We supply pocket toys to a large retail chain and renegotiate every price with it once a year. For next season it wants a palm-sized talking robot that drives on a table and has arms a child can pose.

1. Volume is 300,000 a year. The ex-works price must stay below 3 US dollars without the cell, and the chain will ask for less next year.
2. With its arms down it must fit a tray of 72 x 55 x 95 mm (wide, deep, high), and weigh no more than 75 g with its cell.
3. It runs on one AAA cell (IEC LR03, 1.5 V, up to 10.5 x 44.5 mm). The cell may be reached only with a tool, and no loose screw may result.
4. It drives forward at 120 mm/s or more and spins on the spot. A child who holds or forces the wheels must not break it.
5. It repeats speech, says phrases and plays music, clearly heard at 1 m. Its eyes light up. One button starts music and dance, another voice repeat, and a switch cuts all power.
6. Each arm swings fore and aft and lifts outward by at least 60 degrees. It stays where it is put.
7. It takes our wrist cord, 0.8 mm thick.
8. Abuse loads for children over three: a drop of 850 mm; 50 N down on the head; 25 N on either side of the head or on a button; 70 N pull at a shoulder or a wheel; 0.34 N m forcing an arm past its end.
9. The maker is a toy factory with a tool room, moulding, printing and assembly lines. Nearby suppliers do sheet metal, die casting, rubber, springs, turned and headed parts, textiles, motors and circuit boards.

**Design reasoning**

**What the numbers ask**

The toy is budgeted at 53 g, plus 11.5 g of cell: 64.5 g, or 0.63 N. A drop of 850 mm brings 0.0645 x 9.81 x 0.85 = 0.54 J. Driving takes little force, so the child's hands size most pieces. The price favours few bought parts and many moulded ones.

**Decisions**

1. **The cell stands upright at the back.** Across the body there is 2 x (22.6 - 1.2) = 42.8 mm inside, less than the cell's 44.5. Upright, it runs from body to head behind one long door. That puts 11.5 g well behind the wheels, so the motor lies low and 4 mm ahead of the axle. A fixed roller 24.2 mm behind the axle makes the third support. I estimate the centre of mass about 7 mm behind the axle.

2. **One rigid head and body, split front and rear.** A left and right split would run its seam through the face and the cell's door. This seam passes through ears and shoulders, then slants forward to the axle, so closing the shells traps the head band and both shoulders. ABS with a 1.2 mm wall gives colour and gloss without paint, at a lower price than polycarbonate. Four screws close it.

3. **One motor drives and spins.** Two motors would steer simply, but two 20 mm motors end to end need 40 mm, and there are 33 mm between the wheel wells. The 7 mm of width left in the tray would only just hold the motors, without pinions. A second motor also costs a second bridge and lead pair. Instead, the left wheel is always geared to the motor, and the right one is driven through a rocker with two idlers. Forward, one idler drives the right wheel. When the motor reverses, the layshaft drags the rocker over by 22 degrees, and the other idler drives through a reversing idler. The right wheel keeps its direction, the left one reverses, and the toy spins. The price of this is that it can't back up straight.

4. **Three gear stages.** The ratio is 36/10 x 42/10 x 48/10 = 72.6. At 8000 rpm the wheels turn at 110 rpm, and tyres of 25.9 mm give 149 mm/s. Two stages (36/10 x 48/10 = 17.3) would give over 600 mm/s and a quarter of the torque.
   - Available: 0.08 mN m x 72.6 x 0.6 = 3.5 mN m for both wheels.
   - Rolling at a tenth of the weight: 0.063 N x 12.95 mm = 0.8 mN m.
   - Skidding the roller sideways in a spin adds about 1 mN m.

5. **A slip clutch in each output gear.** A hand pushing 5 N at the tread makes 65 mN m, or 9 N on the output gear's teeth. A sprung acetal spider in a notched cup should let go at 10 to 14 mN m, which limits the tooth force to 14 / 7.2 = 1.9 N. On a ten-tooth pinion with 1.9 mm of contact that is about 17 MPa, against a yield of some 40 MPa for damp nylon and more for acetal, so moulded acetal and nylon serve and metal gears aren't needed. At stall the motor gives 17 mN m to both wheels together, so the motor alone makes a clutch slip only when one wheel takes most of that.

6. **Wheels held against a pull.** Each half axle has a 3.8 mm head behind a 2 mm thick web of the case. With a bore of 2.62 mm, 70 N presses on 5.9 mm² of ABS: 12 MPa. The hub is pressed on a knurl, which carries the same 70 N; its grip isn't shown yet and needs a pull test.

7. **Shoulders with a rubber ring for each axis.** Plain ABS friction would fade with a few hundredths of wear. A 1 mm silicone cord squeezed by 0.2 mm tolerates that. I estimate 9 mN m for the swing and 6 for the lift; an arm of under 2 g at 15 mm needs 0.3.
   - The ball's flange, 7.4 mm across, sits behind a 5.8 mm seat, which is interrupted at the rear: 70 N over some 12 mm² is about 6 MPa.
   - A block in the ball's slot stops the lift at 0 and 70 degrees. The swing has no stop.

8. **A grey band carries ears, buttons and cord.** It holds both ear buttons, the microphone and the board's top edge.
   - A press of 50 N lands mostly on the front ledge: about 37 N on 3 x 1.6 mm, 8 MPa in shear. With a lever of 0.7 mm it also bends the ledge's root: 37 x 0.7 / (3 x 1.6² / 6) = 20 MPa, if the ear cups carry nothing. A ledge of 1.1 mm would see 43 MPa there, near the yield of ABS.
   - Struts in the front shell back the ear cups.
   - Each button stops on ribs after 0.8 mm. Its switch takes 0.25 mm of that and a silicone cushion the rest: 0.55 mm x 7 N/mm = 3.9 N on the switch, whatever the child presses.
   - The wrist cord passes under a 1.4 mm bar in the crown. Four catches under the shells hold the band down.

9. **A door with two hooks and one captive screw.** The hooks enter a window in the shell's floor. An M1.6 screw, waisted under its head, stays in a nylon washer in the door and turns in a brass insert, because the cell will be changed often.

10. **One board, and one cell voltage for the power users.** Motor and speaker run from the raw 1.5 V. A step-up converter feeds only the voice controller and other small users: 33 mA x 3.3 V / (1.5 V x 0.77) = 94 mA from the cell. A resettable fuse and the slide switch sit in the cell's line. The controller must never raise both inputs of the motor bridge at once.

11. **Sound through guarded slots.** A 20 mm speaker sits behind three chest slots. Each has a baffle behind it that shields the cone from a pin, but also leaves only narrow slits for the sound.

**How the pieces are made**

- Shells, door, bezel, visor, band, buttons, shoulder balls, hubs, gearbox case and covers: injection-moulded ABS. At 300,000 a year the tools are spread thin. The shells have 0.6 degrees of draft, and the head's posts are hollow.
- Arms: injection-moulded polycarbonate.
- Eye diffuser: moulded milky light-blue polystyrene.
- Large gears, rocker, spiders and roller: moulded acetal. Motor and right-hand pinions, first gear and idlers: moulded nylon. Gates on running faces lie in notches or face a relief.
- Tyres: pressed natural rubber. Button cushions: pressed silicone.
- Cross pins, layshaft, stud and half axles: headed or cut from steel wire, knurled where plastic grips them.
- Cell contacts: stamped phosphor bronze. Drag spring: stainless wire. Cell spring: plated spring steel.
- Bought: motor, speaker, microphone, switches, LEDs, plugs, O-rings, gear pin, door hardware and ten equal 1.7 x 6 mm tapping screws.

**Leads**

Cell, motor, speaker and microphone each have a soldered pair that ends in a keyed plug on the board's rear face. The cell's plug has three ways, so it fits no other socket. No lead crosses a moving joint.

**Assembly and service**

1. Build the gearbox complete with motor, wheels and roller, so that it can be run on the bench.
2. Pin each arm and its ring into its ball.
3. Put microphone, buttons and board into the band, and plug in the microphone.
4. Glue bezel, visor and speaker to the front shell. Slide the band in and fix the board with two screws.
5. Plug in the speaker, slide in the gearbox, plug in the motor, and push the arms between the horns that grip their rings.
6. Plug in the cell's leads, close the rear shell and drive four screws.
7. Fit the cell, hook in the door and screw it shut.

A user opens only the door. Four screws open the shells for repair.

**Check against the brief**

- Price: not costed. One motor, moulded gears, unpainted ABS and one size of tapping screw serve it. Before release, a costing must show whether it stays below 3 US dollars and what can still come off next year.
- Size: met, about 65 x 49 x 86 mm, including the switch lever, in a tray of 72 x 55 x 95 mm.
- Mass: met by the budget, 64.5 g of the 75 g allowed.
- Cell behind a tool: met, by the door's cross-recess screw. A cell of 10.5 x 44.5 mm fits the bay, 10.8 mm wide with 48.3 mm between the contacts.
- Captive screw: to be tested over many cell changes, since its 1.6 mm thread is held by a 1.25 mm nylon bore that it was driven through.
- Speed: to be tested; 149 mm/s needs 8000 rpm, and a worn cell gives less. For 120 mm/s it takes 6400 rpm, which even the unloaded motor misses below 6400 / 10000 x 1.5 = 0.96 V; the buyer must say down to which cell voltage the speed counts. Spin: to be tested, since friction must shift the rocker. Moves are timed without feedback, so distances will drift.
- Forced wheels: to be tested. The slip torque depends on grease and moulding. With both wheels held, the clutches together should hold at least 2 x 10 = 20 mN m against the motor's 17, so the motor stalls; its heating has to be worked out.
- Voice, music, lights, buttons and power switch: planned, though the board's chips aren't drawn; to be tested, the converter also with a flat cell and a stalled motor.
- Heard at 1 m: to be tested, because of the baffles.
- Arms: lift 70 degrees where 60 are asked, met; holding a pose to be tested over life.
- Wrist cord: met, through a gap 2.4 mm wide and 1 mm high; the doubled cord is 1.6 x 0.8 mm.
- Head, ear, shoulder and wheel loads: to be tested. The front ledge under the band is 1.6 mm thick, which keeps it at 20 MPa when the head is pressed but may leave a sink mark on the head.
- Arm forced with 0.34 N m: to be tested. The tongue's root, 2.6 x 4.7 mm, sees 340 / (2.6 x 4.7² / 6) = 36 MPa and the cored upper arm about as much, near the yield of ABS. Both arms are therefore moulded in polycarbonate, which yields at about 60 MPa; at under 2 g each that adds little to the price, but their pink has to be matched to the shells. The stop block in the ABS ball takes about 340 / 4.1 = 83 N, and its stress is still to be worked out.
- Drop of 850 mm: to be tested.

design.py (build123d, millimetres) builds the pieces and their assembly, and ends with product, the parts list, where each made piece names the folder of its shop programs. Its other words: bodies: what moves as one, the first standing still; joins: how the copies of a body hold; joints: a tree, each at 0 in the pose drawn; holds_by: the pair that keeps a setting, or hand, or load; flexible: thin and springy; stops: copies that meet at the end of a range; couples: gears, screws, belts and cables; followers: pushed along until they touch; rolls: how it runs on the floor; springs: their two ends; cables: drawn only; order: each copy with the way it comes from, and how far; show: about six seconds of the product at work; along: threaded on before the wire is fixed; bends: pressed aside as the other moves; yearly: how many are made in a year; spec: the ratings, loads, sizes and flows of such a product; turn: leaves its place by turning; drives: what moves each axis. Part 1 of 3:

FILE: design.py
"""Pocket voice robot: two ABS shells on a single-motor gearbox, with two hand-posed arms and one AAA cell."""

import math
from functools import cache

from build123d import *


# ---- Shells
WALL = 1.2
SEAM = 0.1  # gap round the door, band and bezel
DRAFT, POST_DRAFT = math.tan(math.radians(0.6)), math.tan(math.radians(1))
HEAD_Z, HEAD_HALF, HEAD_HIGH = 62, 23.7, 22.2
FRONT, REAR = -1, 1
HEAD_DEEP = {FRONT: 22.2, REAR: 23.2}
NECK_Z = 48
BODY_HALF, NECK_HALF, HIP_Z = 22.6, 17.5, 20
BELLY_Y, THROAT_Y, BELLY_Z = -24.1, -14.7, 12
BACK_Y, NAPE_Y, BACK_Z = 24.5, 17, 21
BIB_Z, BIB_RISE, BIB_PROUD = 25, 8, 0.45  # the chest stands proud of the belly above a U-shaped crease
SKIRT_Z, SKIRT_EDGE, SKIRT_SWEEP = 10.2, 2.5, 800  # the underside is a shallow arc for draft
AXLE_Y, AXLE_Z = -7.6, 12.7
SEAM_LOW_Z, SEAM_HIGH_Z = 29.3, 32.5  # between these the seam slants from the axle back to the shoulder
FENDER_Z = 13.6
FENDER_ROWS = [(12, 12.2), (16, 13.9), (19.5, 14.7), (22.3, 14.1), (24.1, 11.6), (25, 7), (25.3, 2)]  # x, radius
WELL_X, WELL_HALF = 16.5, 13.7
FLOOR_GAP, FLOOR_HALF = (-17.1, 9.4), {FRONT: 17, REAR: 17.6}  # the gearbox hangs through the floor here
HEAD_SCREW, CHEST_SCREW = (17.1, 64.6, 4.5), (12.5, 30.6, -11.5)  # x, z, and the y at which boss and well meet
BOSS_D, PILOT_D, CLEAR_D, WELL_D, SPIGOT = 3.4, 1.35, 1.9, 3.6, 0.6  # for 1.7 mm tapping screws
PILOT_DEEP, CHEST_PILOT_DEEP, POST_CORE_D = 5.7, 8, 1.6  # every post is hollow down to the wall
SLOTS = [(44.7, 9.5), (42, 6.5), (39.3, 9.5)]  # z, length
SLOT_HIGH, BAFFLE_GAP = 1.3, 2.4
SPEAKER_Y, SPEAKER_Z = -12, 38.8

# ---- Face
FACE_APEX = (0, 8, 64)  # the walls of visor, bezel and their dish all lean toward this point
BEZEL_LINE = [(0, 78), (7.5, 77.3), (13.5, 75.1), (18, 71.5), (20.6, 67.2), (21.4, 62.8), (20.3, 57), (17, 52.6), (12.5, 50.6), (7.5, 50.3), (3.2, 50.6), (0, 50.8)]  # x, z
VISOR_LINE = [(0, 75.7), (7, 75.1), (12.6, 73.3), (16.8, 70.3), (19, 66.7), (19.7, 62.8), (18.6, 57.7), (15.8, 54.1), (12, 52.6), (8, 52.6), (4.7, 53.3), (2.2, 54.6), (0, 55.5)]
BEZEL_PROUD, BEZEL_EDGE, VISOR_SUNK, VISOR_BACK, DISH_DEEP = 0.7, 0.5, 0.15, 1.1, 2.05
BEZEL_PEGS, PEG_D = [(-5, 75.5), (5, 75.5), (0, 53.8)], 1.3
EYE_X, EYE_Z, EYE_WIDE, EYE_HIGH, EYE_STROKE, EYE_GAP = 9.8, 63.9, 5.3, 5.7, 1.55, 1
LENS_PEGS = [(0, EYE_Z - 3), (0, EYE_Z + 3), (-EYE_X, 72), (EYE_X, 72)]  # the middle two pass through the diffuser
LIGHT_HOLE_D = 10.2

# ---- Band, ears and crown
BAND_PROUD, BAND_SUNK, TAB_PROUD = 0.8, 0.9, 0.55
BAND_FRONT, BAND_REAR, BAND_HALF, BAND_FOOT_Z = -4, 5.4, 17, 72
TAB_Y, TAB_HALF, TAB_ROOT_HALF = 10.4, 8, 11
EAR_Z, EAR_TILT = 64.2, 21  # the ear's axis crosses the centre plane here and rises outward
EAR_FACE, EAR_FACE_R, EAR_FLARE, EAR_SEAT = 23.2, 7.4, 28, 21.6
EAR_RIM_D, EAR_RIM_UP = 17.8, 0.85  # the cup is blunted where it sinks into the head
EAR_FLOOR, EAR_FLOOR_LEAN = 19.05, 12  # the shells' opening for the cup ends just under their skin
EAR_MOUTH_X, EAR_MOUTH_LEAN = 23.7, 4  # its other end, just over the skin, where the mould shuts off
BUTTON_D, BUTTON_FLANGE_D, BUTTON_CROWN, BUTTON_FOOT = 9, 11, 23.9, 19.9
STRUT_AT, STRUT_FACE, STRUT_THICK, STRUT_TIP = 6.3, 20.8, 1.2, 1.5  # below and along the ear's axis
LEDGES, LEDGE_UNDER, LEDGE_THICK = {FRONT: (BAND_FRONT, 3), REAR: (TAB_Y, 6)}, 1.2, {FRONT: 1.6, REAR: 1.1}  # the band's edge and the width of the ledge under it; the front one takes most of a press on the head
CATCH_WIDE, CATCH_UNDER, CATCH_ROOT, CATCH_GAP = 3.5, 2, 1.5, 0.4  # on each side of each ledge a catch of the band reaches under the shell's wall
BUTTON_PLAY, BUTTON_FLANGE, BUTTON_TRAVEL = 0.3, 0.9, 0.8  # play under the seat, so that no button holds its switch shut; travel to the stops
BUTTON_STOP = EAR_SEAT - BUTTON_PLAY - BUTTON_FLANGE - BUTTON_TRAVEL
STOP_TIPS, STOP_THICK, STOP_DEEP = {FRONT: -3, REAR: 3.7}, 1, 6  # a rib in each shell stands behind the button's flange
CUSHION_D, CUSHION_LONG, CUSHION_HELD = 3, 2.5, 1.1  # it covers the plunger; 55 Shore A, 7 N/mm: the switch clicks at 0.5 and gets about 4 N at the stop
FORK_X, FORK_WIDE, FORK_DEEP = 13.1, 1.6, 2.2  # two forks under the band grip the board's top edge
SWITCH_TILT, SWITCH_REACH, SWITCH_TRAVEL = -18, 18.3, 2  # tilt and distance from the head's centre
MIC_X, MIC_Y, MIC_Z, BOOT_D = 4.7, 0.7, 82.2, 7
BAND_EDGE, TAB_EDGE = 0.5, 0.35
SLIDE_Y, SLIDE_WIDE, SLIDE_FROM, SLIDE_TO, SLIDE_RAMP = 0.3, 3.4, -9.9, 0.3, 1.4  # the switch's slot ends in a ramp
PORT_BAR, PORT_LONG = 1.4, 3.9  # a bar parts it from the microphone's D-shaped port
LANYARD_WAY = 2.4  # a lanyard's loop passes under that bar, through a gap in the microphone's socket
FRAME_AT, FRAME_SIZE, FRAME_PROUD, RECESS_SIZE, RECESS_DEEP = (4.5, 7.8), (7.2, 3.4), 0.45, (5.2, 1.4), 0.8  # on the tab

# ---- Door, and the bay for an IEC LR03 (AAA) cell
CELL_Y, CELL_Z, CELL_D, CELL_LONG, BAY_R = 10.4, 18, 10.3, 44.3, 5.4
BAY_HALF, BAY_FLARE_Y, BAY_TOP = 7.2, 13.3, 65.4
LEAD_CLIPS, LEAD_CLIP_X, LEAD_CLIP_Y = (24, 40, 57), -7.15, (7, 9)  # fingers beside the bay wedge the minus lead: z, inner face, tip and floor
STRIP, CLIP_BEND, CONTACT_HALF, CONTACT_WALL, CONTACT_Y = 0.3, 0.6, 3.5, 1.1, 17.3
SPRING_FITTED, SPRING_FREE, SPRING_D, SPRING_WIRE = 4, 6.5, 4, 0.4
CLIP_BACK, CLIP_TIP, CLIP_ROOT, CLIP_MOUTH = 7.2, -3.5, 0.65, 0.4  # from the cell's axis; half the gap between the legs, which spring open on the wall
CLIP_HALF = CLIP_MOUTH - (CLIP_ROOT - CLIP_MOUTH) * CLIP_TIP / (CLIP_BACK - CLIP_TIP) + STRIP
BARB, BARB_BITE, BARB_AT = 0.3, 0.2, 3.2  # on the contact's edges; they bite into a rib on each side
TAG_LONG, TAG_WIDE, TAG_BEND, TAG_HOLE_D = 2.6, 2, 12, 0.8  # the solder tag stands off the wall
GUARD = 0.5  # the ribs stand proud of the contact: the cell's plus pip reaches it, its flat end doesn't
MINUS_Z, PLUS_Z = CELL_Z - SPRING_FITTED - CLIP_HALF, CELL_Z + CELL_LONG + CLIP_HALF  # middle of each contact's wall
DOOR_HALF, DOOR_LOW, DOOR_HIGH = 8.6, 12.1, 67
DOOR_SCREW_Z, DOOR_EYE_D, DOOR_SEAT_Y = 68, 6.2, 18.4
HOOK_X, HOOK_Y, NOTCH_HALF = 3.8, 19.8, 6
HOOK_THICK, HOOK_DEEP, HOOK_LEAD, HOOK_PLAY, DOOR_FOOT = 1.3, 1.3, 0.5, 0.15, 6  # the door's ledge ends this far above the sill, so that the hooks drop in
NOTCH_Z, NOTCH_HIGH, NOTCH_Y = 59.4, 4.4, 15  # a fingernail's way to the cell
DOOR_SCREW_D, DOOR_SCREW_LONG, WAIST_D, WAIST_LONG = 1.6, 4, 1.15, 1.5  # M1.6, waisted under its head
INSERT_KNURL_D, INSERT_HOLE_D, INSERT_LONG = 2.5, 2.15, 2.5  # the heat-set insert's knurl melts 0.175 a side out of the hole
WASHER_D, WASHER_BORE, WASHER_THICK = 2.8, 1.25, 0.3  # pressed into the door; once the thread is driven through it, it closes on the waist and keeps the screw
INSERT_Y, DOOR_HEAD_Y = DOOR_SEAT_Y - 0.05, DOOR_SEAT_Y + WASHER_THICK + 1

# ---- Arms
SHOULDER_X, SHOULDER_Z, BALL_R = 24.3, 40, 4.7
PAD_X, PAD_R, PAD_FLARE = 21.8, 5.8, 22
JOURNAL_D, JOURNAL_IN, JOURNAL_OUT, FLANGE_D, FLANGE_THICK = 4.2, 16.9, 18.2, 7.4, 1.4
CORD, SQUEEZE, SWING_RING, LIFT_RING, RING_GROOVE = 1, 0.2, 4, 3, 1.35  # an O-ring gives each of the shoulder's axes its friction
HORN_LONG, HORN_HIGH, KEEPER_HALF = 3.4, 1.6, 2.2  # the front shell's horns grip the swing ring until the rear shell's keeper shuts it in
TONGUE, TONGUE_HUB_R, STOP_FROM, STOP_TO, LIFT = 2.6, 3.4, 190, 225, 70
PIN_D, PIN_LONG, PIN_HEAD_D, PIN_HEAD_HIGH, PIN_BORE = 1.2, 8, 2, 0.5, 1.18
ARM_SWING = 10  # at rest the arms hang a little forward
ARM_MID, UPPER_ARM_MID, ELBOW_Z, ELBOW_BEND, FOREARM_BACK = 3.2, 2.4, -9, 46, 0.75  # from the shoulder pin; the forearm's axis passes behind the elbow's
SHOULDER_DROP, SHOULDER_LEAN, SHOULDER_FILLET = 4.9, 7, 0.4  # the upper arm ends in a flat shoulder under the ball
UPPER_ARM_ROWS = [(2.2, 2.4, -0.9, 3.7), (5, 2.4, -0.3, 4.4), (9, 2.4, 0.9, 5.4)]  # along, half width, inner x, outer x
ELBOW_R, ELBOW_IN, ELBOW_OUT, ELBOW_CAP_R, ELBOW_CROWN = 2.55, 0, 5.8, 1.8, 6.6
ELBOW_CORE_D, ELBOW_CORE_LONG, ELBOW_CORE_X = 2.7, 4.5, 3.7
FOREARM_ROWS = [(1.5, 2.2, 1.9, 4.8), (2.2, 3.1, 1.35, 5.7), (5, 4.1, 1.15, 6.95), (8, 4.55, 1.15, 7.6), (10.5, 4.55, 1.15, 7.65), (12.3, 4.3, 1.2, 7.1), (13.4, 3.85, 1.45, 6.2), (14, 3.25, 2, 5.2), (14.2, 2.4, 2.7, 4.2)]
HOLLOW_FROM, HOLLOW_TO, ARM_WALL = 3.3, 12.8, 1
PANEL_FROM, PANEL_TO, PANEL_HALVES, PANEL_CORNER, PANEL_PROUD, PANEL_EDGE = 3.8, 10.1, (2.2, 2.7), 0.6, 0.5, 0.25
POCKETS, POCKET_SIZE = (5.7, 8.3), (1.4, 3.2)  # along the panel
FINGER_R, FINGER_PITCH, FINGER_ROOT, FINGER_X, FINGER_CURL_R = 1.2, 2.3, 12.8, 4.1, 7
FINGERS = [(-FINGER_PITCH, 35), (0, 41), (FINGER_PITCH, 35)]  # across, degrees of curl

# ---- Wheels and roller
WHEEL_X, TYRE_R, TYRE_WIDE, RIM_R, GROOVE_R, GROOVE_WIDE = 19.2, AXLE_Z, 3, 10.6, 10, 1.2
TYRE_STRETCH = 0.3  # the bore is moulded this much under the rim's radius; stretched on, the tyre is 25.9 across
HUB_R, HUB_CROWN, HUB_RING_R = 11, 4.7, 8.2
AXLE_D, AXLE_SEAT_D, AXLE_JOURNAL_D, AXLE_END = 2, 2.2, 2.5, 21  # under hub, clutch spider and output gear
AXLE_HEAD_D, AXLE_HEAD_HIGH, AXLE_HEAD_X = 3.8, 0.5, 7.45  # the head takes a pull at the wheel into the case's web
ROLLER_Y, ROLLER_R, ROLLER_WIDE, FORK_GAP, FORK_HALF, LUG_R = 16.6, 3.6, 2.4, 1.5, 4.3, 2.5

# ---- Gearbox: 36/10 x 42/10 x 48/10 = 72.6, so 8000 rpm under load give 149 mm/s
MODULE, SHIFT, ADDENDUM, BACKLASH = 0.3, 0.1, 1.1, 0.06  # long teeth: every mesh runs on when its centres part by 0.17
PINION_TEETH, IDLER_TEETH, FIRST_TEETH, LAY_TEETH, OUTPUT_TEETH = 10, 14, 36, 42, 48
SHAFT_D, RUN, TIGHT, SNUG = 1, 0.12, 0.03, 0.015  # shafts; play of a greased bore; interference before a shaft's knurl, and of a thin pin or stud in ABS
PIN_X, GEAR_PIN_LONG, LAY_END, SHOULDER_BORE = 7.9, 8, 16.6, 0.6
POST_D, IDLER_X, IDLER_FACE, IDLER_LEAD, STUD_X, STUD_HEAD_D, STUD_HEAD_HIGH = 1.5, 12.8, 1.9, 0.35, 12.7, 2.3, 0.3  # the idlers run on posts, the left one on a stud
BULGE_R, WAIST_R, WAIST_X, TAIL_X, TAIL_Y, TAIL_EDGE = 8.95, 6.2, 6.9, 9.3, 19.6, 4
PAD_IN, WEB_IN, WEB_OUT, CASE_X, COVER_X, BEARING_X, CASE_WALL = 7.5, 8.4, 9.5, 14.85, 15.9, 17.1, 1.2
FIRST_X, LAY_X, LAST_X, THIN_FACE, LAST_FACE, THRUST_BOSS = 9.65, 11, 12.5, 1.2, 2.2, 0.3  # inner faces of the three planes of gears
LIP_Z, LIP_THICK, LIP_HALF, LIP_FRONT, LIP_REAR, LEAD_IN = 11.6, 1.1, 6, -20.3, 12, 0.5
MOTOR_D, MOTOR_FLATS, MOTOR_LONG, MOTOR_BOSS_D, MOTOR_PLAY = 12, 10, 20, 4, 0.15
CASE_TOP, PARTING_Z, MOTOR_X, RIM_WALL = 27.7, 11.9, 8.24, 1.05
LAY_REACH, LAY_RISE, FIRST_REACH, MOTOR_REACH, REVERSER_RISE = 11.6, 30, 8.2, 8.5, -4
SWING, ROCKER_X, ROCKER_THICK, STOP_D = 22, 11.2, 1, 3  # with one of the rocker's idlers in mesh, the other's teeth stand at least 0.6 clear
HUB_D, HUB_X, HUB_HOLE_D = 2.6, 7.9, 3  # the hubs of lay gear and rocker reach through the webs, and the drag spring lies between them
DRAG_D, DRAG_WIRE, DRAG_COILS, DRAG_FREE = 1.8, 0.2, 36, 18.3  # 0.24 N: the layshaft drags the rocker along with 0.06 mN m, many times its unbalance
CUP_R, CUP_FLOOR, NOTCHES, NOTCH_R = 5.3, 0.9, 12, 2  # slip clutch in each output gear: greased, it lets go at 10 to 14 mN m; the notches' ramps of 22 degrees don't lock
NUB_R, NUB_LIFT, NUB_PRELOAD = 0.55, 0.26, 0.08
SPIDER_R, SPIDER_ARM, SPIDER_THICK, NUB_ANGLE = 5, 0.8, 1.2, 75
SPIDER_X = LAST_X + LAST_FACE - SPIDER_THICK
GATE_SUNK, GATE_WIDE, PINION_RELIEF_D = 0.3, 0.8, 2.4  # a gate on a running face lies in a notch; the small pinions' gates run in a relief of the cover
GATES = {"idler": (1.25, 1), "output gear": (1.75, 3), "spider": (1.65, 2), "roller": (1.15, 1)}  # radius and number

# ---- Board, in coordinates from the head's centre, seen from the front
BOARD_Y, BOARD_THICK, BOARD_HALF, BOARD_LOW, BOARD_HIGH, BOARD_EAR = 2.2, 1, 14.8, -14, 15.5, 19.1
BOARD_SCREW, KEY_X, KEY_THICK = (11.3, -6.6), 13.8, 1  # a key beside each screw's post enters a notch of the board
BOARD_SCREWS = [(side * BOARD_SCREW[0], BOARD_SCREW[1]) for side in (-1, 1)]
LED_PITCH, LEAD_HOLE_D, LEG_HOLE_D = 2.54, 0.9, 1.4
SWITCH_PINS, SWITCH_LEGS = (-2, 0, 2), (-4.1, 4.1)
TACT_REACH, TACT_TRAVEL, TACT_PEGS, TACT_PEG_D = 17.4, 0.25, (-0.9, 0.9), 0.7
SOCKETS = {"cell": (-9.3, 11.9, 3), "motor": (-10, -11.9, 2), "speaker": (10, -11.9, 2), "microphone": (9.4, 13, 2)}  # on the rear face: middle of the pins, ways
PLUG_PITCH, SOCKET_END, SOCKET_SIDES, SOCKET_HIGH, PLUG_HIGH, SOCKET_HOLE_D = 1.25, 1.5, (-1.15, 2.05), 4.2, 5.7, 0.5  # Molex PicoBlade 53047 and 51021
SOCKET_WALL, SOCKET_PIN_D, TERMINAL_D = 0.4, 0.4, 0.8
WIRE_D, WIRE_BEND = 0.6, 2  # and the radius of a lead's bend behind its plug

# ---- Loudspeaker and microphone as sold
SPEAKER_D = 20  # outside diameter
SPEAKER_H = 4  # depth over all
SPEAKER_RIM = 1.6  # width of the gasket on the rim
SPEAKER_RIM_H = 0.5  # gasket thickness
SPEAKER_TRAY = 2  # basket depth, rim to floor
SPEAKER_FLOOR = 14.6  # diameter of the basket's floor
SPEAKER_CUP = 10  # magnet cup diameter
SPEAKER_VENT = 1.6  # vents in the floor
ELECTRET_MIC_D = 6  # diameter of the can
ELECTRET_MIC_H = 2.2  # height of the can, without terminals and cloth (0.2)
ELECTRET_MIC_FELT = 4.4  # diameter of the dust cloth
ELECTRET_MIC_PORT = 0.8  # sound hole under the cloth
ELECTRET_MIC_PITCH = 2.2  # between the terminals
ELECTRET_MIC_PAD = 1.3  # solder pad
ELECTRET_MIC_PAD_T = 0.2  # how far the solder stands out behind
ELECTRET_MIC_PIN_D = 0.4  # pin diameter (a capsule without pins: within the solder)
ELECTRET_MIC_PIN_L = 0.2  # how far the pins stand out behind (without pins: the solder's height)

LOW, HIGH = (Align.CENTER, Align.CENTER, Align.MIN), (Align.CENTER, Align.CENTER, Align.MAX)
SIDES = (1, -1)  # the robot's left and right
FAR = 60


# ---- Places of the gears, as (y, z)
def polar(centre, radius, angle):
    return centre[0] + radius * math.cos(math.radians(angle)), centre[1] + radius * math.sin(math.radians(angle))


def bearing(a, b):
    return math.degrees(math.atan2(b[1] - a[1], b[0] - a[0]))


def meet(a, from_a, b, from_b):
    """The point at these distances from a and b, to the left of the line from a to b."""
    span = math.dist(a, b)
    return polar(a, from_a, bearing(a, b) + math.degrees(math.acos((from_a**2 + span**2 - from_b**2) / (2 * from_a * span))))


def shift_of(teeth):
    return {PINION_TEETH: SHIFT, IDLER_TEETH: 0}.get(teeth, -SHIFT)


def centres(a, b):
    return MODULE * ((a + b) / 2 + shift_of(a) + shift_of(b))


def phase(at, teeth, mate_at, mate_teeth, mate_phase):
    """The angle of a tooth at which a gear meshes with its mate."""
    line = bearing(mate_at, at)
    return line + 180 + 180 / teeth - (mate_phase - line) * mate_teeth / teeth


AXLE = (AXLE_Y, AXLE_Z)
LAY = polar(AXLE, LAY_REACH, LAY_RISE)
FIRST = meet(AXLE, FIRST_REACH, LAY, centres(PINION_TEETH, LAY_TEETH))
MOTOR = meet(AXLE, MOTOR_REACH, FIRST, centres(PINION_TEETH, FIRST_TEETH))
ORBIT, IDLER_PAIR = centres(PINION_TEETH, IDLER_TEETH), centres(IDLER_TEETH, IDLER_TEETH)
IDLER = meet(AXLE, centres(IDLER_TEETH, OUTPUT_TEETH), LAY, ORBIT)
REVERSER = polar(AXLE, centres(IDLER_TEETH, OUTPUT_TEETH), REVERSER_RISE)
SPIN_IDLER = polar(LAY, ORBIT, bearing(LAY, meet(LAY, ORBIT, REVERSER, IDLER_PAIR)) + SWING)  # out of mesh
FORWARD_STOP = polar(IDLER, IDLER_PAIR, bearing(IDLER, AXLE))  # the rocker's other stop is the reversing idler's boss
ROCKER_R = IDLER_PAIR - STOP_D / 2
COVER_SCREWS = {side: [(5.9, 10.5), top] for side, top in ((1, (-13.6, 24.4)), (-1, (-4.6, 24.2)))}


# ---- Tool bodies
def outline(points):
    """A face through (u, v) or (u, v, corner radius)."""
    with BuildSketch() as face:
        with BuildLine():
            Polyline(*[p[:2] for p in points], close=True)
        make_face()
        for u, v, radius in [p for p in points if len(p) > 2]:
            fillet(face.vertices().sort_by_distance((u, v, 0))[0], radius)
    return face.sketch


def both_sides(points):
    """An outline from its half at +u."""
    return [*points, *[(-p[0], *p[1:]) for p in reversed(points) if p[0]]]


def prism(plane, face, start, end):
    with BuildPart() as body:
        with BuildSketch(plane.offset(start)):
            add(face)
        extrude(amount=end - start, dir=plane.z_dir)
    return body.part


def along_x(points, start, end):
    return prism(Plane.YZ, outline(points), start, end)


def along_y(points, start, end):
    return prism(Plane.XZ, outline(points), -end, -start)


def along_z(points, start, end):
    return prism(Plane.XY, outline(points), start, end)


def block(x, y, z):
    (x0, x1), (y0, y1), (z0, z1) = sorted(x), sorted(y), sorted(z)
    return Solid.make_box(x1 - x0, y1 - y0, z1 - z0, Plane((x0, y0, z0)))


def turned(profile, plane=Plane.XY):
    """A body of revolution about the plane's normal, from (radius, height) or (radius, height, corner radius)."""
    with BuildPart() as body:
        with BuildSketch(Plane(plane.origin, x_dir=plane.x_dir, z_dir=-plane.y_dir)):
            add(outline(profile))
        revolve(axis=Axis(plane.origin, plane.z_dir))
    return body.part


def stepped(plane, *rims):
    """A solid round body through (height, diameter)."""
    return turned([(0, rims[0][0]), *[(d / 2, s) for s, d in rims], (0, rims[-1][0])], plane)


def y_axis(x, z):
    return Plane((x, 0, z), x_dir=(0, 0, 1), z_dir=(0, 1, 0))


def x_axis(at, side=1, turn=90):
    return Plane((0, *at), x_dir=(0, *polar((0, 0), 1, turn)), z_dir=(side, 0, 0))


def ear_axis(side):
    out, up = polar((0, 0), 1, EAR_TILT)
    return Plane((0, 0, EAR_Z), x_dir=(side * up, 0, -out), z_dir=(side * out, 0, up))


def switch_axis():
    up, out = polar((0, 0), 1, SWITCH_TILT)
    return Plane((0, 0, HEAD_Z), x_dir=(up, 0, -out), z_dir=(out, 0, up))


def tapered(plane, near, start, far, end):
    """A drafted prism between two like faces."""
    with BuildPart() as body:
        for face, height in ((near, start), (far, end)):
            with BuildSketch(plane.offset(height)):
                add(face)
        loft(ruled=True)
    return body.part


def rectangle(u, v, wide, high, radius=0):
    corner = (radius,) if radius else ()
    return outline([(u + a * wide / 2, v + b * high / 2, *corner) for a, b in ((-1, -1), (1, -1), (1, 1), (-1, 1))])


def slot(u, v, long, wide):
    with BuildSketch() as face:
        with Locations((u, v)):
            SlotOverall(long, wide)
    return face.sketch


def rib(x, z, wide, high, tip, root):
    """A drafted rib along y, with these sizes at its tip."""
    grow = 2 * DRAFT * abs(tip - root)
    return tapered(Plane.XZ, rectangle(x, z, wide, high), -tip, rectangle(x, z, wide + grow, high + grow), -root)


def ramp(value, start, end):
    t = min(max((value - start) / (end - start), 0), 1)
    return t * t * (3 - 2 * t)


def oval(half, front, rear, full_front, full_rear, widest, count=28):
    """Points of a closed section, from its rear; fullness 2 is an ellipse, 4 nearly square."""
    points = []
    for k in range(count):
        c, s = polar((0, 0), 1, 360 * k / count)
        full, deep = (full_rear, rear - widest) if c > 0 else (full_front, widest - front)
        r = (abs(s) ** full + abs(c) ** full) ** (-1 / full)
        points.append((half * r * s, widest + deep * r * c))
    return points


def ring(points):
    return Wire([Edge.make_spline([Vector(p) for p in points], periodic=True, parameters=list(range(len(points) + 1)))])


# ---- The skin; inset moves it inward
@cache
def head(half, inset=0):
    ball = Solid.make_sphere(1).rotate(Axis.Z, -70 * half).rotate(Axis.X, 6 * half)
    sizes = [[HEAD_HALF - inset, 0, 0, 0], [0, HEAD_DEEP[half] - inset, 0, 0], [0, 0, HEAD_HIGH - inset, HEAD_Z], [0, 0, 0, 1]]
    return ball.transform_geometry(Matrix(sizes))


def head_y(x, z, inset=0):
    return -(HEAD_DEEP[FRONT] - inset) * math.sqrt(1 - (x / (HEAD_HALF - inset)) ** 2 - ((z - HEAD_Z) / (HEAD_HIGH - inset)) ** 2)


def trunk_row(z):
    """Half width, front and rear of the body at a height."""
    half = BODY_HALF - (BODY_HALF - NECK_HALF) * max((z - HIP_Z) / (NECK_Z - HIP_Z), 0) ** 3
    front = BELLY_Y + (THROAT_Y - BELLY_Y) * max((z - BELLY_Z) / (NECK_Z - BELLY_Z), 0) ** 2.9
    rear = BACK_Y - (BACK_Y - NAPE_Y) * (abs(z - BACK_Z) / (NECK_Z - BACK_Z)) ** 1.8
    return half, front, rear


@cache
def trunk_section(z, inset, count):
    sizes = [v - way * inset * math.hypot(1, b - a) for v, a, b, way in zip(trunk_row(z), trunk_row(z - 0.5), trunk_row(z + 0.5), (1, -1, 1))]
    rounder = ramp(z, BIB_Z, NECK_Z + 2)
    return oval(*sizes, 2.9 - 0.75 * rounder, 2.3 - 0.25 * rounder, AXLE_Y * (1 - ramp(z, SEAM_LOW_Z - 5, SEAM_HIGH_Z + 5)), count)


@cache
def trunk(half, inset=0):
    sections, bib = [], half == FRONT and not inset
    count, rows = (48, range(8, NECK_Z + 4)) if bib else (28, range(8, NECK_Z + 4, 3))
    for z in rows:
        follows = bib * ramp(z, rows[0], BIB_Z - 2) * (1 - ramp(z, BIB_Z + 2, rows[-1]))  # the sections rise with the crease
        points = []
        for k, (across, _) in enumerate(trunk_section(BIB_Z, 0, count)):
            up = z + follows * BIB_RISE * abs(across / 20) ** 3
            x, y = trunk_section(up, inset, count)[k]
            points.append((x, y - bib * BIB_PROUD * ramp(z, BIB_Z - 1, BIB_Z + 1) * ramp(-y, 8, 16), up))
        sections.append(ring(points[count // 2 :] + points[: count // 2] if half == REAR else points))
    with BuildPart() as body:
        add(Solid.make_loft(sections))
        add(skirt(inset), mode=Mode.INTERSECT)
        fillet(body.faces().sort_by(Axis.Z)[0].edges(), SKIRT_EDGE - inset)
    return body.part


def skirt(inset=0):
    """All that lies above the shells' underside."""
    return Solid.make_cylinder(SKIRT_SWEEP - inset, 2 * FAR, x_axis((AXLE_Y, SKIRT_Z + SKIRT_SWEEP)).offset(-FAR))


@cache
def fender(side, inset=0):
    points = []
    for k, row in enumerate(FENDER_ROWS):
        slope = bearing(FENDER_ROWS[max(k - 1, 0)], FENDER_ROWS[k + 1]) if k + 1 < len(FENDER_ROWS) else -90
        points.append(polar(row, inset, slope - 90))
    with BuildPart() as body:
        with BuildSketch(Plane((0, AXLE_Y, FENDER_Z))):
            with BuildLine():
                Spline(*points)
                Polyline(points[-1], (points[-1][0], 0), (points[0][0], 0), points[0])
            make_face()
        revolve(axis=Axis((0, AXLE_Y, FENDER_Z), (1, 0, 0)), revolution_arc=180)
    return body.part if side > 0 else body.part.mirror(Plane.YZ)


@cache
def crown(inset):
    """The head's curve from ear to ear, turned about x."""
    with BuildPart() as body:
        with BuildSketch(Plane.XZ):
            with BuildLine():
                arc = EllipticalCenterArc((0, HEAD_Z), HEAD_HALF - inset, HEAD_HIGH - inset, start_angle=180, arc_size=180)
                Line(arc @ 1, arc @ 0)
            make_face()
        revolve(axis=Axis((0, 0, HEAD_Z), (1, 0, 0)))
    return body.part


def face_cone(line, grow=0):
    """The wall through a line on the face, leaning toward the apex; grow widens it."""
    apex = Vector(FACE_APEX)
    spots = [Vector(x, head_y(x, z), z) - apex for x, z in both_sides(line)]
    rays = [spot + spot.cross(after - before).normalized() * grow for before, spot, after in zip(spots[-1:] + spots, spots, spots[1:] + spots[:1])]
    return Solid.make_loft([ring([apex + ray * ((y - apex.Y) / ray.Y) for ray in rays]) for y in (-1, -25)], ruled=True)


def ear_rim(side, grow=0):
    axis, d = ear_axis(side), EAR_RIM_D + 2 * grow
    return stepped(axis.shift_origin(axis.origin - axis.x_dir * EAR_RIM_UP), (EAR_FACE - 9, d + 0.2), (EAR_FACE + 1, d - 0.2))


def ear_opening(side, half):
    """It follows the cup's rim through the skin, and leaves the wall of the face's dish whole."""
    floor = ear_axis(side).offset(EAR_FLOOR).rotated((0, -side * EAR_FLOOR_LEAN, 0))
    mouth = Plane((side * EAR_MOUTH_X, 0, EAR_Z), z_dir=(side, half * math.tan(math.radians(EAR_MOUTH_LEAN)), 0))
    return ear_rim(side, SEAM).split(floor).split(mouth, Keep.BOTTOM)


def band_plan(grow=0, tab=False):
    if tab:
        return along_z(both_sides([(TAB_ROOT_HALF + 1 + grow, BAND_REAR - 1.5), (TAB_HALF + grow, TAB_Y + grow, 1)]), BAND_FOOT_Z, 2 * FAR)
    return block((-BAND_HALF, BAND_HALF), (BAND_FRONT - grow, BAND_REAR + grow), (BAND_FOOT_Z, 2 * FAR))


@cache
def form(half, inset=0):
    """Head, body and fenders as one solid; in front, with the dish for the face."""
    with BuildPart() as body:
        add(head(half, inset))
        if half == FRONT:
            add(face_cone(BEZEL_LINE, SEAM + inset).cut(head(FRONT, DISH_DEEP + inset)), mode=Mode.SUBTRACT)
        add([trunk(half, inset), *[fender(side, inset) for side in SIDES]])
    return body.part


def front_of_seam():
    return along_x([(AXLE_Y, -FAR), (AXLE_Y, SEAM_LOW_Z), (0, SEAM_HIGH_Z), (0, 2 * FAR), (-FAR, 2 * FAR), (-FAR, -FAR)], -FAR, FAR)


def shoulder_axis(side):
    return x_axis((0, SHOULDER_Z), side)


def ring_seat(shaft):
    """The bore that squeezes an O-ring on this shaft."""
    return shaft + 2 * (CORD - SQUEEZE)


def seam_openings(half):
    """What both shells leave open along their seam: band, ears, shoulders, wheel wells and floor."""
    well = [(AXLE_Y - WELL_HALF, 0), (AXLE_Y + WELL_HALF, 0), (AXLE_Y + WELL_HALF, FENDER_Z), (AXLE_Y, FENDER_Z + 0.75), (AXLE_Y - WELL_HALF, FENDER_Z)]
    socket = (JOURNAL_IN - 1, FLANGE_D + 1), (JOURNAL_IN, FLANGE_D + 1), (JOURNAL_IN, ring_seat(JOURNAL_D)), (JOURNAL_OUT, ring_seat(JOURNAL_D)), (JOURNAL_OUT, 2 * (BALL_R + SEAM)), (PAD_X + 2, 2 * (BALL_R + SEAM))
    with BuildPart() as gap:
        add([band_plan(SEAM), band_plan(SEAM, True)])
        add(head(half, WALL + 0.5), mode=Mode.SUBTRACT)
        add([ear_opening(side, half) for side in SIDES])
    (front, rear), top = FLOOR_GAP, FENDER_Z + 0.5 if half == FRONT else LIP_Z + 0.5
    floor = [(front, 0), (front, top), (rear, top), (rear, SKIRT_Z + 0.6), (rear + LEAD_IN, SKIRT_Z + 0.15), (rear + LEAD_IN, 0)]
    openings = [*gap.part.solids(), along_x(floor, -FLOOR_HALF[half], FLOOR_HALF[half])]
    for side in SIDES:
        openings += [along_x(well, side * WELL_X, side * FAR), stepped(shoulder_axis(side), *socket)]
    return openings


def band_ledge(half):
    """It carries the band's crown when the head is pressed or dropped."""
    (y, wide), thick = LEDGES[half], LEDGE_THICK[half]
    top = HEAD_Z + math.sqrt((HEAD_HIGH - BAND_SUNK) ** 2 - y**2) - SEAM / 2
    return rib(0, top - thick / 2, wide, thick, y - half * LEDGE_UNDER, y + half * 6).intersect(head(half, WALL / 2))


def button_stop(half, side):
    """Behind an ear button's flange; it takes a squeeze or a fall, and the switch doesn't."""
    def section(grow):
        corners = [ear_axis(side).from_local_coords((way * (STOP_THICK / 2 + grow), 0, s)) for way, s in ((-1, BUTTON_STOP), (1, BUTTON_STOP), (1, BUTTON_STOP - STOP_DEEP - 2 * grow), (-1, BUTTON_STOP - STOP_DEEP - 2 * grow))]
        return outline([(p.X, p.Z) for p in corners])

    return tapered(Plane.XZ, section(0), -STOP_TIPS[half], section(DRAFT * 16), -STOP_TIPS[half] - half * 16).intersect(form(half, SEAM))


def shell(half, inside, across):
    """One half of the skin, hollow except for what stands inside; across is the room of what reaches over the seam."""
    flare = math.tan(math.radians(PAD_FLARE))
    pad = [(0, NECK_HALF - 3), (PAD_R + (PAD_X - NECK_HALF + 3) * flare, NECK_HALF - 3), (PAD_R, PAD_X, 0.6), (0, PAD_X)]
    with BuildPart() as room:
        add(form(half, WALL))
        add([rib(side * (JOURNAL_IN + JOURNAL_OUT) / 2, SHOULDER_Z + 0.9, JOURNAL_OUT - JOURNAL_IN + 0.2, 11.8, -half, half * 20) for side in SIDES], mode=Mode.SUBTRACT)  # these squeeze the rings on the shoulders' journals
        add(inside, mode=Mode.SUBTRACT)
    with BuildPart() as part:
        add(form(half))
        add([turned(pad, shoulder_axis(side)) for side in SIDES])
        if half == FRONT:
            add(front_of_seam().fuse(*across), mode=Mode.INTERSECT)
        else:
            add(front_of_seam().cut(*across), mode=Mode.SUBTRACT)
        add(room.part, mode=Mode.SUBTRACT)
        add(seam_openings(half), mode=Mode.SUBTRACT)
        add(band_ledge(half))
        for side in SIDES:
            add(button_stop(half, side))
    return part.part


def boss(x, z, tip, root, d=BOSS_D, lead=0.3):
    way = math.copysign(1, root - tip)
    return stepped(y_axis(x, z), (tip, d - 2 * lead), (tip + way * lead, d), (root, d + 2 * POST_DRAFT * abs(root - tip)))


def pilot(plane, mouth, deep=PILOT_DEEP):
    wide = PILOT_D + PILOT_DEEP * DRAFT
    return stepped(plane, (mouth - deep, wide - 2 * deep * DRAFT), (mouth - 0.4, wide), (mouth, CLEAR_D), (mouth + 0.5, CLEAR_D))


def chest_slot(z, long):
    """A sound slot, blind against its baffle."""
    return tapered(Plane.XZ, slot(0, z, long - 0.2, SLOT_HIGH - 0.2), -baffle_y(z), slot(0, z, long + 0.7, SLOT_HIGH + 0.7), 8 - baffle_y(z))


def baffle_y(z):
    return trunk_row(z)[1] + BAFFLE_GAP


def front_holes():
    """Holes through the face's dish."""
    holes = [stepped(y_axis(side * EYE_X, EYE_Z), (-FAR / 2, LIGHT_HOLE_D), (-11, LIGHT_HOLE_D)) for side in SIDES]
    return holes + [stepped(y_axis(x, z), (-FAR / 2, PEG_D + RUN), (-10, PEG_D + RUN)) for x, z in BEZEL_PEGS + LENS_PEGS]


def screw_places(*pairs):
    """x, z and the boss's tip, for pairs of screws."""
    return [(side * x, z, y) for x, z, y in pairs for side in SIDES]


def head_posts():
    return screw_places(HEAD_SCREW, (BOARD_SCREW[0], HEAD_Z + BOARD_SCREW[1], BOARD_Y))


def post_cores(grow=0):
    """The head's posts are cored from the dish, where the visor hides it."""
    return [boss(x, z, y - PILOT_DEEP + 0.1, -FAR / 2, POST_CORE_D + 2 * grow, 0.05) for x, z, y in head_posts()]


def board_key(side):
    """A rib on the board's post; its end stands up through the board's notch."""
    z, back, outer = HEAD_Z + BOARD_SCREW[1], BOARD_Y + BOARD_THICK, BOARD_HALF + 1
    web = rib(side * (outer + BOARD_SCREW[0] + 1) / 2, z, outer - BOARD_SCREW[0] - 1, KEY_THICK, BOARD_Y, -16).intersect(form(FRONT, SEAM))
    key, tip = [rectangle(side * (KEY_X + outer) / 2, z, outer - KEY_X - less, KEY_THICK - less / 2) for less in (0, 2 * LEAD_IN)]
    return [*web.solids(), prism(Plane.XZ, key, -back, -BOARD_Y), tapered(Plane.XZ, key, -back, tip, -back - 0.8)]


def horns(side):
    """They flank the swing ring's seat, and flare to let the ring in."""
    x, wide, straight = side * (JOURNAL_IN + JOURNAL_OUT) / 2, JOURNAL_OUT - JOURNAL_IN, HORN_LONG - 1
    bodies, less = [], 2 * POST_DRAFT * straight
    for way in SIDES:
        z = SHOULDER_Z + way * (ring_seat(JOURNAL_D) + HORN_HIGH) / 2
        root, knee, tip = rectangle(x, z, wide, HORN_HIGH), rectangle(x, z, wide - less, HORN_HIGH - less), rectangle(x, z + way * 0.2, wide - 0.5, HORN_HIGH - 0.7)
        bodies += [tapered(Plane.XZ, root, 0, knee, -straight), tapered(Plane.XZ, knee, -straight, tip, -HORN_LONG)]
    return bodies


def horn_rooms():
    reach = ring_seat(JOURNAL_D) / 2 + HORN_HIGH + 0.15
    return [block((side * (JOURNAL_IN - 0.3), side * (JOURNAL_OUT + 0.3)), (-1, HORN_LONG + 0.2), (SHOULDER_Z + way * KEEPER_HALF, SHOULDER_Z + way * far))
            for side in SIDES for way, far in ((1, reach), (-1, reach + 1))]


def ear_strut(side):
    """From a screw's boss to the ear cup, which it backs against a squeeze."""
    x, z, _ = HEAD_SCREW

    def section(grow):
        ends = [ear_axis(side).from_local_coords((across, 0, STRUT_FACE + grow / 2)) for across in (STRUT_AT - grow, STRUT_AT + STRUT_THICK + grow)]
        return outline([*[(p.X, p.Z) for p in ends], *[(side * x, z + way * (STRUT_THICK / 2 + grow)) for way in (-1, 1)]])

    return tapered(Plane.XZ, section(0), -STRUT_TIP, section(DRAFT * (STRUT_TIP + 12)), 12).intersect(form(FRONT, SEAM))


@cache
def make_front_shell():
    seat_r = SPEAKER_D / 2
    inside = [boss(x, z, y, -FAR / 2) for x, z, y in head_posts() + screw_places(CHEST_SCREW)]
    inside.append(turned([(seat_r - 1.1, SPEAKER_Y), (seat_r, SPEAKER_Y), (seat_r + 13 * POST_DRAFT, SPEAKER_Y - 13), (seat_r - 1.1 - 13 * POST_DRAFT, SPEAKER_Y - 13)], y_axis(0, SPEAKER_Z)))
    inside += [rib(*polar((0, SPEAKER_Z), seat_r + 0.3, angle), *((1.8, 1) if angle % 180 == 0 else (1, 1.8)), SPEAKER_Y + 1, -FAR / 2) for angle in (0, 180, 270)]
    inside += [block((-long / 2 - 1, long / 2 + 1), (-FAR / 2, baffle_y(z) + 1), (z - SLOT_HIGH / 2 + 0.15, z + SLOT_HIGH / 2 - 0.15)) for z, long in SLOTS]
    inside.append(rib(0, LIP_Z + 0.6, 2 * (LIP_HALF + WALL), 3.4, FLOOR_GAP[0] + 0.5, -FAR / 2))  # pocket for the gearbox's lip
    with BuildPart() as part:
        add(shell(FRONT, inside, [boss(x, z, y + 1, AXLE_Y - 1, BOSS_D + 1) for x, z, y in head_posts()]))
        for side in SIDES:
            add(ear_strut(side))
            add(board_key(side) + horns(side))
        add([pilot(y_axis(x, z), y) for x, z, y in head_posts()] + [pilot(y_axis(x, z), y, CHEST_PILOT_DEEP) for x, z, y in screw_places(CHEST_SCREW)], mode=Mode.SUBTRACT)
        add(post_cores(), mode=Mode.SUBTRACT)
        add([chest_slot(z, long) for z, long in SLOTS] + front_holes(), mode=Mode.SUBTRACT)
        add(stepped(y_axis(0, SPEAKER_Z), (SPEAKER_Y, SPEAKER_D + SEAM), (SPEAKER_Y + 2, SPEAKER_D + 0.5)), mode=Mode.SUBTRACT)
        slit, mouth = [rectangle(0, LIP_Z + LIP_THICK / 2 + 0.03, 2 * (LIP_HALF + SEAM + grow), LIP_THICK + 0.12 + 2 * grow) for grow in (0, LEAD_IN)]
        add([prism(Plane.XZ, slit, -FLOOR_GAP[0], SEAM - LIP_FRONT), tapered(Plane.XZ, slit, 0.8 - FLOOR_GAP[0], mouth, -SEAM - FLOOR_GAP[0])], mode=Mode.SUBTRACT)
    return part.part


def bay(grow, low, high):
    """The cell's trough, open to the rear; grow gives its wall."""
    radius, corner = BAY_R + grow, (BAY_HALF + grow, BAY_FLARE_Y - grow / 2)
    touch = polar((0, CELL_Y), radius, bearing((0, CELL_Y), corner) - math.degrees(math.acos(radius / math.dist((0, CELL_Y), corner))))
    far = (corner[0] + DRAFT * (FAR / 2 - corner[1]), FAR / 2)
    with BuildPart() as body:
        with BuildSketch(Plane.XY.offset(low)):
            with BuildLine():
                ThreePointArc((-touch[0], touch[1]), (0, CELL_Y - radius), touch)
                Polyline(touch, *both_sides([corner, far]), (-touch[0], touch[1]))
            make_face()
        extrude(amount=high - low, dir=(0, 0, 1))
        lean = DRAFT * FAR / 2
        add(along_x([(0, low + lean), (FAR / 2, low), (FAR / 2, high), (0, high - lean)], -FAR, FAR), mode=Mode.INTERSECT)
    return body.part

def door_line(grow=0):
    with BuildSketch() as line:
        add(outline(both_sides([(DOOR_HALF + grow, DOOR_LOW - grow, 0.6), (DOOR_HALF + grow, DOOR_HIGH + grow, 0.8)])))
        with Locations((0, DOOR_SCREW_Z)):
            Circle(DOOR_EYE_D / 2 + grow)
    return prism(Plane.XZ, line.sketch, -FAR / 2, -CELL_Y)


def contact_half(y):
    """Half the thickness of the drafted wall that a contact grips."""
    return CONTACT_WALL / 2 + (CELL_Y - y) * DRAFT


def contact_walls(z, toward):
    """The wall that a contact grips, and a rib on each side of the contact; toward is the cell's side."""
    wall = [(y, z + way * contact_half(y)) for y, way in ((0, -1), (CONTACT_Y, -1), (CONTACT_Y, 1), (0, 1))]
    guard = [(0, z), (CONTACT_Y, z), *[(y, z + toward * (CLIP_HALF + GUARD + (CELL_Y - y) * DRAFT)) for y in (CONTACT_Y, 0)]]
    return [along_x(wall, -FAR, FAR), *[along_x(guard, side * (CONTACT_HALF + BARB - BARB_BITE), side * FAR) for side in SIDES]]


def nail_notch(grow=0):
    return rib(0, NOTCH_Z, 2 * (DOOR_HALF - 0.1 + grow), NOTCH_HIGH + 2 * grow, NOTCH_Y - grow, FAR / 2)


def insert_seat(grow=0):
    """The door screw's insert on a shoulder, with a lead-in, and room for the melt."""
    foot = INSERT_Y - INSERT_LONG
    rims = [(foot - 1, DOOR_SCREW_D + 0.2), (foot, DOOR_SCREW_D + 0.2), (foot, INSERT_HOLE_D), (DOOR_SEAT_Y - 0.3, INSERT_HOLE_D), (DOOR_SEAT_Y, INSERT_KNURL_D + 0.1), (DOOR_SEAT_Y + 1, INSERT_KNURL_D + 0.1)]
    return stepped(y_axis(0, DOOR_SCREW_Z), *[(y, d + 2 * grow) for y, d in rims])


def screw_well(x, z, y, grow=0):
    return stepped(y_axis(x, z), (y + WALL - grow, WELL_D + 2 * grow), (FAR / 2, WELL_D + 2 * grow + 2 * DRAFT * (FAR / 2 - y)))


def door_recess(grow=0):
    """The seat of the door's eye, and the nick for a fingernail above it."""
    d = DOOR_EYE_D + 2 * (SEAM + grow)
    return [stepped(y_axis(0, DOOR_SCREW_Z + up), (y - grow, d - less), (FAR / 2, d - less + 0.25)) for up, y, less in ((0, DOOR_SEAT_Y, 0), (1.7, DOOR_SEAT_Y + 2, 0.4))]


def hook_notch(grow=0, top=DOOR_LOW):
    """A window in the floor; the door's hooks catch behind its end."""
    return along_z(both_sides([(NOTCH_HALF + 0.3 + grow, 0), (NOTCH_HALF + grow, HOOK_Y + grow)]), 0, top)


def door_foot(grow=0):
    """Room for the door's foot to go in before its hooks drop."""
    return door_line(SEAM + grow).intersect(block((-FAR, FAR), (HOOK_Y - grow, FAR), (0, DOOR_LOW + DOOR_FOOT + grow)))[0]


def tag_window():
    """The bay's roof is open over the plus contact's tag, for the soldering iron."""
    return block((-3, 3), (0, CELL_Y + CLIP_TIP + 1.5), (BAY_TOP - 0.6, BAY_TOP + 2 * WALL))


def lead_clip(z):
    tip, floor = LEAD_CLIP_Y
    finger = [(LEAD_CLIP_X - 0.05, tip), (LEAD_CLIP_X - 0.85, tip), (-BAY_HALF - WALL + 0.1, BAY_FLARE_Y), (-BAY_R - 0.6, BAY_FLARE_Y), (-BAY_R - 0.6, floor), (LEAD_CLIP_X, floor)]
    return along_z(finger, z - 1, z + 1).intersect(rib(0, z, FAR, 1.4, tip, BAY_FLARE_Y))[0]


@cache
def make_rear_shell():
    screws, cheek_z = screw_places(HEAD_SCREW, CHEST_SCREW), LIP_Z + 0.5
    inside = [boss(x, z, y - SPIGOT, FAR / 2, WELL_D + 1.8, 0.15) for x, z, y in screws]
    inside += [bay(WALL, SKIRT_Z + 0.7, BAY_TOP + WALL), boss(0, DOOR_SCREW_Z + 0.9, DOOR_SEAT_Y - WALL, FAR / 2, DOOR_EYE_D + 3.6)]
    inside += [*door_line(SEAM + WALL).cut(head(REAR, 2 * WALL - 0.1), trunk(REAR, 2 * WALL - 0.1), block((-FAR, FAR), (0, CONTACT_Y), (0, CELL_Z))).solids(), door_foot(WALL - SEAM), nail_notch(WALL)]  # behind the door's ledge
    inside += [boss(0, DOOR_SCREW_Z, INSERT_Y - INSERT_LONG - 0.8, DOOR_SEAT_Y, 2 * INSERT_KNURL_D), *[lead_clip(z) for z in LEAD_CLIPS]]
    inside += [rib(side * (CASE_X + SEAM + 0.5), cheek_z, 1, 1.8, LIP_REAR - 2, FAR / 2) for side in SIDES]  # cheeks for the gearbox's tabs
    with BuildPart() as part:
        add(shell(REAR, inside, [boss(x, z, y - SPIGOT - 1, 0, WELL_D + 3) for x, z, y in screw_places(CHEST_SCREW)]))
        add(door_line(SEAM).cut(form(REAR, WALL)), mode=Mode.SUBTRACT)
        add(bay(0, DOOR_LOW - SEAM - 0.05, BAY_TOP).cut(*contact_walls(MINUS_Z, 1), *contact_walls(PLUS_Z, -1)), mode=Mode.SUBTRACT)
        add([nail_notch(), door_foot()], mode=Mode.SUBTRACT)
        add(door_recess() + [screw_well(*place) for place in screws] + horn_rooms(), mode=Mode.SUBTRACT)
        for x, z, y in screws:
            add(stepped(y_axis(x, z), (y - SPIGOT - 0.1, BOSS_D + 0.7), (y - 0.3, BOSS_D + 0.1), (y, BOSS_D + 0.1), (y, CLEAR_D), (y + 2, CLEAR_D)), mode=Mode.SUBTRACT)
        add(hook_notch(), mode=Mode.SUBTRACT)
        add(along_x([(0, DOOR_LOW - 1), (CONTACT_Y, DOOR_LOW - 1), *[(y, MINUS_Z - contact_half(y)) for y in (CONTACT_Y, 0)]], -FAR, FAR).intersect(hook_notch(top=MINUS_Z)), mode=Mode.SUBTRACT)
        add(along_x([(0, BAY_TOP - 0.35), (CELL_Y, BAY_TOP - 0.35), *[(y, PLUS_Z + contact_half(y)) for y in (CELL_Y, 0)]], -NOTCH_HALF + 1, NOTCH_HALF - 1), mode=Mode.SUBTRACT)  # way for the plus lead
        add([tag_window(), insert_seat()], mode=Mode.SUBTRACT)
    return part.part


@cache
def make_battery_door():
    face, tip, under = HOOK_Y - HOOK_PLAY, DOOR_LOW - HOOK_DEEP, DOOR_LOW + 0.02
    hook = [(HOOK_Y + 2.6, under), (HOOK_Y + 2.6, DOOR_LOW + 1.1), (face - HOOK_THICK, DOOR_LOW + 1.05), (face - HOOK_THICK, tip), (face - HOOK_LEAD, tip), (face, tip + HOOK_LEAD), (face, under)]
    with BuildPart() as room:
        add(form(REAR, WALL))
        add([rib(0, CELL_Z + up, 6, 1.05, CELL_Y + BAY_R, FAR / 2) for up in (6, CELL_LONG - 6)], mode=Mode.SUBTRACT)  # keep the cell in its trough
        add(boss(0, DOOR_SCREW_Z, DOOR_SEAT_Y, FAR / 2, DOOR_EYE_D - 0.3), mode=Mode.SUBTRACT)
    with BuildPart() as part:
        add(form(REAR))
        add(door_line(), mode=Mode.INTERSECT)
        add(room.part, mode=Mode.SUBTRACT)
        add([along_x(hook, side * (HOOK_X - 1.2), side * (HOOK_X + 1.2)) for side in SIDES])
        washer = [(y, WASHER_D - TIGHT) for y in (DOOR_SEAT_Y - 1, DOOR_SEAT_Y + WASHER_THICK)]
        shank = [(y, DOOR_SCREW_D + 0.2) for y in (DOOR_SEAT_Y + WASHER_THICK, DOOR_HEAD_Y)]
        add(stepped(y_axis(0, DOOR_SCREW_Z), *washer, *shank, (DOOR_HEAD_Y, WELL_D), (FAR / 2, WELL_D + 0.3)), mode=Mode.SUBTRACT)
    return part.part


@cache
def make_bezel():
    with BuildPart() as part:
        add(face_cone(BEZEL_LINE))
        add(head(FRONT, -BEZEL_PROUD), mode=Mode.INTERSECT)
        add(head(FRONT, DISH_DEEP), mode=Mode.SUBTRACT)
        fillet(part.faces().sort_by(SortBy.AREA)[-1].edges(), BEZEL_EDGE)
        add(face_cone(VISOR_LINE, SEAM), mode=Mode.SUBTRACT)
        for x, z in BEZEL_PEGS:
            y = head_y(x, z, DISH_DEEP)
            add(stepped(y_axis(x, z), (y - 0.9, PEG_D), (y + 2.5, PEG_D), (y + 2.8, PEG_D - 0.4)))
    return part.part


def eyes(grow=0):
    """Two rings of four arcs, along y."""
    with BuildSketch() as arcs:
        with Locations([(side * EYE_X, EYE_Z) for side in SIDES]):
            Ellipse(EYE_WIDE + grow, EYE_HIGH + grow)
            Ellipse(EYE_WIDE - EYE_STROKE - grow, EYE_HIGH - EYE_STROKE - grow, mode=Mode.SUBTRACT)
            for turn in (0, 90):
                Rectangle(3 * EYE_HIGH, EYE_GAP - 2 * grow, rotation=turn, mode=Mode.SUBTRACT)
    return prism(Plane.XZ, arcs.sketch, 10, FAR / 2)


@cache
def make_visor():
    with BuildPart() as part:
        add(face_cone(VISOR_LINE))
        add(crown(VISOR_SUNK), mode=Mode.INTERSECT)
        add(crown(VISOR_BACK), mode=Mode.SUBTRACT)
        add(eyes(), mode=Mode.SUBTRACT)
        for x, z in LENS_PEGS:
            y = head_y(x, z, VISOR_BACK)
            add(stepped(y_axis(x, z), (y - 0.6, PEG_D), (y + 3, PEG_D), (y + 3.3, PEG_D - 0.4)))
    return part.part


@cache
def make_eye_diffuser():
    with BuildPart() as part:
        add(prism(Plane.XZ, slot(0, EYE_Z, 2 * (EYE_X + EYE_WIDE + 0.8), 2 * (EYE_HIGH + 0.8)), 5, FAR / 2))
        add(head(FRONT, VISOR_BACK), mode=Mode.INTERSECT)
        add(eyes(-SEAM / 2).intersect(head(FRONT, VISOR_SUNK)))
        add(head(FRONT, DISH_DEEP), mode=Mode.SUBTRACT)
        add([stepped(y_axis(x, z), (-FAR / 2, PEG_D + SEAM), (-10, PEG_D + SEAM)) for x, z in LENS_PEGS[:2]], mode=Mode.SUBTRACT)
    return part.part


def button_seat(side):
    """Room for a button's flange, open downward."""
    d = BUTTON_FLANGE_D + 0.5
    return tapered(ear_axis(side), slot(0.05, 0, d + 0.1, d), EAR_SEAT, slot(5.7, 0, d + 11.7, d + 0.3), EAR_SEAT - 4)


def button_hole(side):
    r = BUTTON_D / 2 + 0.15  # the hole flares from its seat
    return turned([(0, EAR_SEAT - 0.5), (r - 0.2, EAR_SEAT - 0.5), (r + 0.45, EAR_FACE - 0.5), (r + 1.4, EAR_FACE + 0.05), (r + 1.4, EAR_FACE + 2), (0, EAR_FACE + 2)], ear_axis(side))


def board_fork(side):
    y, edge = BOARD_Y + BOARD_THICK / 2, HEAD_Z + BOARD_HIGH
    tip, half = edge - FORK_DEEP, (BOARD_THICK - TIGHT) / 2
    gap = [(y + u, z) for u, z in both_sides([(half + 0.5, tip - 0.1), (half, tip + LEAD_IN), (half, edge)])]
    ends = [rectangle(side * FORK_X, y, FORK_WIDE + grow, BOARD_THICK + 2 + grow) for grow in (0, 0.25)]
    return tapered(Plane.XY, ends[0], tip, ends[1], tip + 10).cut(along_x(gap, -FAR, FAR)).intersect(crown(0))


def catch_plan(half, side, back=0, grow=0):
    """A catch of the band seen from above; it starts this far back from the band's edge."""
    edge, ledge = LEDGES[half]
    long = back + CATCH_UNDER + grow
    return rectangle(side * (ledge / 2 + CATCH_GAP + CATCH_WIDE / 2), edge + half * (long / 2 - back), CATCH_WIDE + 2 * grow, long)


def band_catch(half, side):
    """It follows the inside of the shell, and holds the band down against a pull at the lanyard or an ear."""
    with BuildPart() as catch:
        add(prism(Plane.XY, catch_plan(half, side, CATCH_ROOT), BAND_FOOT_Z, 2 * FAR).intersect(crown(0)))
        add(prism(Plane.XY, catch_plan(half, side, grow=SEAM), BAND_FOOT_Z, 2 * FAR).cut(head(half, WALL + SEAM)), mode=Mode.SUBTRACT)
        add(head(half, 2 * WALL + SEAM), mode=Mode.SUBTRACT)
    return catch.part


def lanyard_way():
    foot, top = [rectangle(SLIDE_TO + PORT_BAR / 2, SLIDE_Y, 2 * PORT_BAR, LANYARD_WAY + grow) for grow in (0.15, -0.05)]
    return tapered(Plane.XY, foot, MIC_Z - 4, top, MIC_Z + 4)


def on_crown(plan, proud, edge):
    """A raised field of the band, with rounded edges."""
    with BuildPart() as field:
        add(plan)
        add(crown(-proud), mode=Mode.INTERSECT)
        fillet(field.faces().sort_by(Axis.Z)[-1].edges(), edge)
    return field.part


def crown_openings():
    """The switch's slot and the microphone's port."""
    low, top = HEAD_Z + HEAD_HIGH - 4, HEAD_Z + HEAD_HIGH + BAND_PROUD
    ramp_foot = top - BAND_PROUD - BAND_SUNK
    with BuildPart() as switch:
        add(prism(Plane.XY, rectangle((SLIDE_FROM + SLIDE_TO + 1) / 2, SLIDE_Y, SLIDE_TO + 1 - SLIDE_FROM, SLIDE_WIDE, 0.4), low, top + 1))
        add(along_y([(SLIDE_TO - SLIDE_RAMP, low - 1), (SLIDE_TO - SLIDE_RAMP, ramp_foot), (SLIDE_TO, top), (SLIDE_TO, top + 2), (FAR, top + 2), (FAR, low - 1)], -FAR, FAR), mode=Mode.SUBTRACT)
    start, r = SLIDE_TO + PORT_BAR, SLIDE_WIDE / 2
    port = outline([(start, SLIDE_Y - r, 0.4), (start + PORT_LONG, SLIDE_Y - r, r - 0.1), (start + PORT_LONG, SLIDE_Y + r, r - 0.1), (start, SLIDE_Y + r, 0.4)])
    return [switch.part, prism(Plane.XY, port, MIC_Z - 0.5, top + 1)]
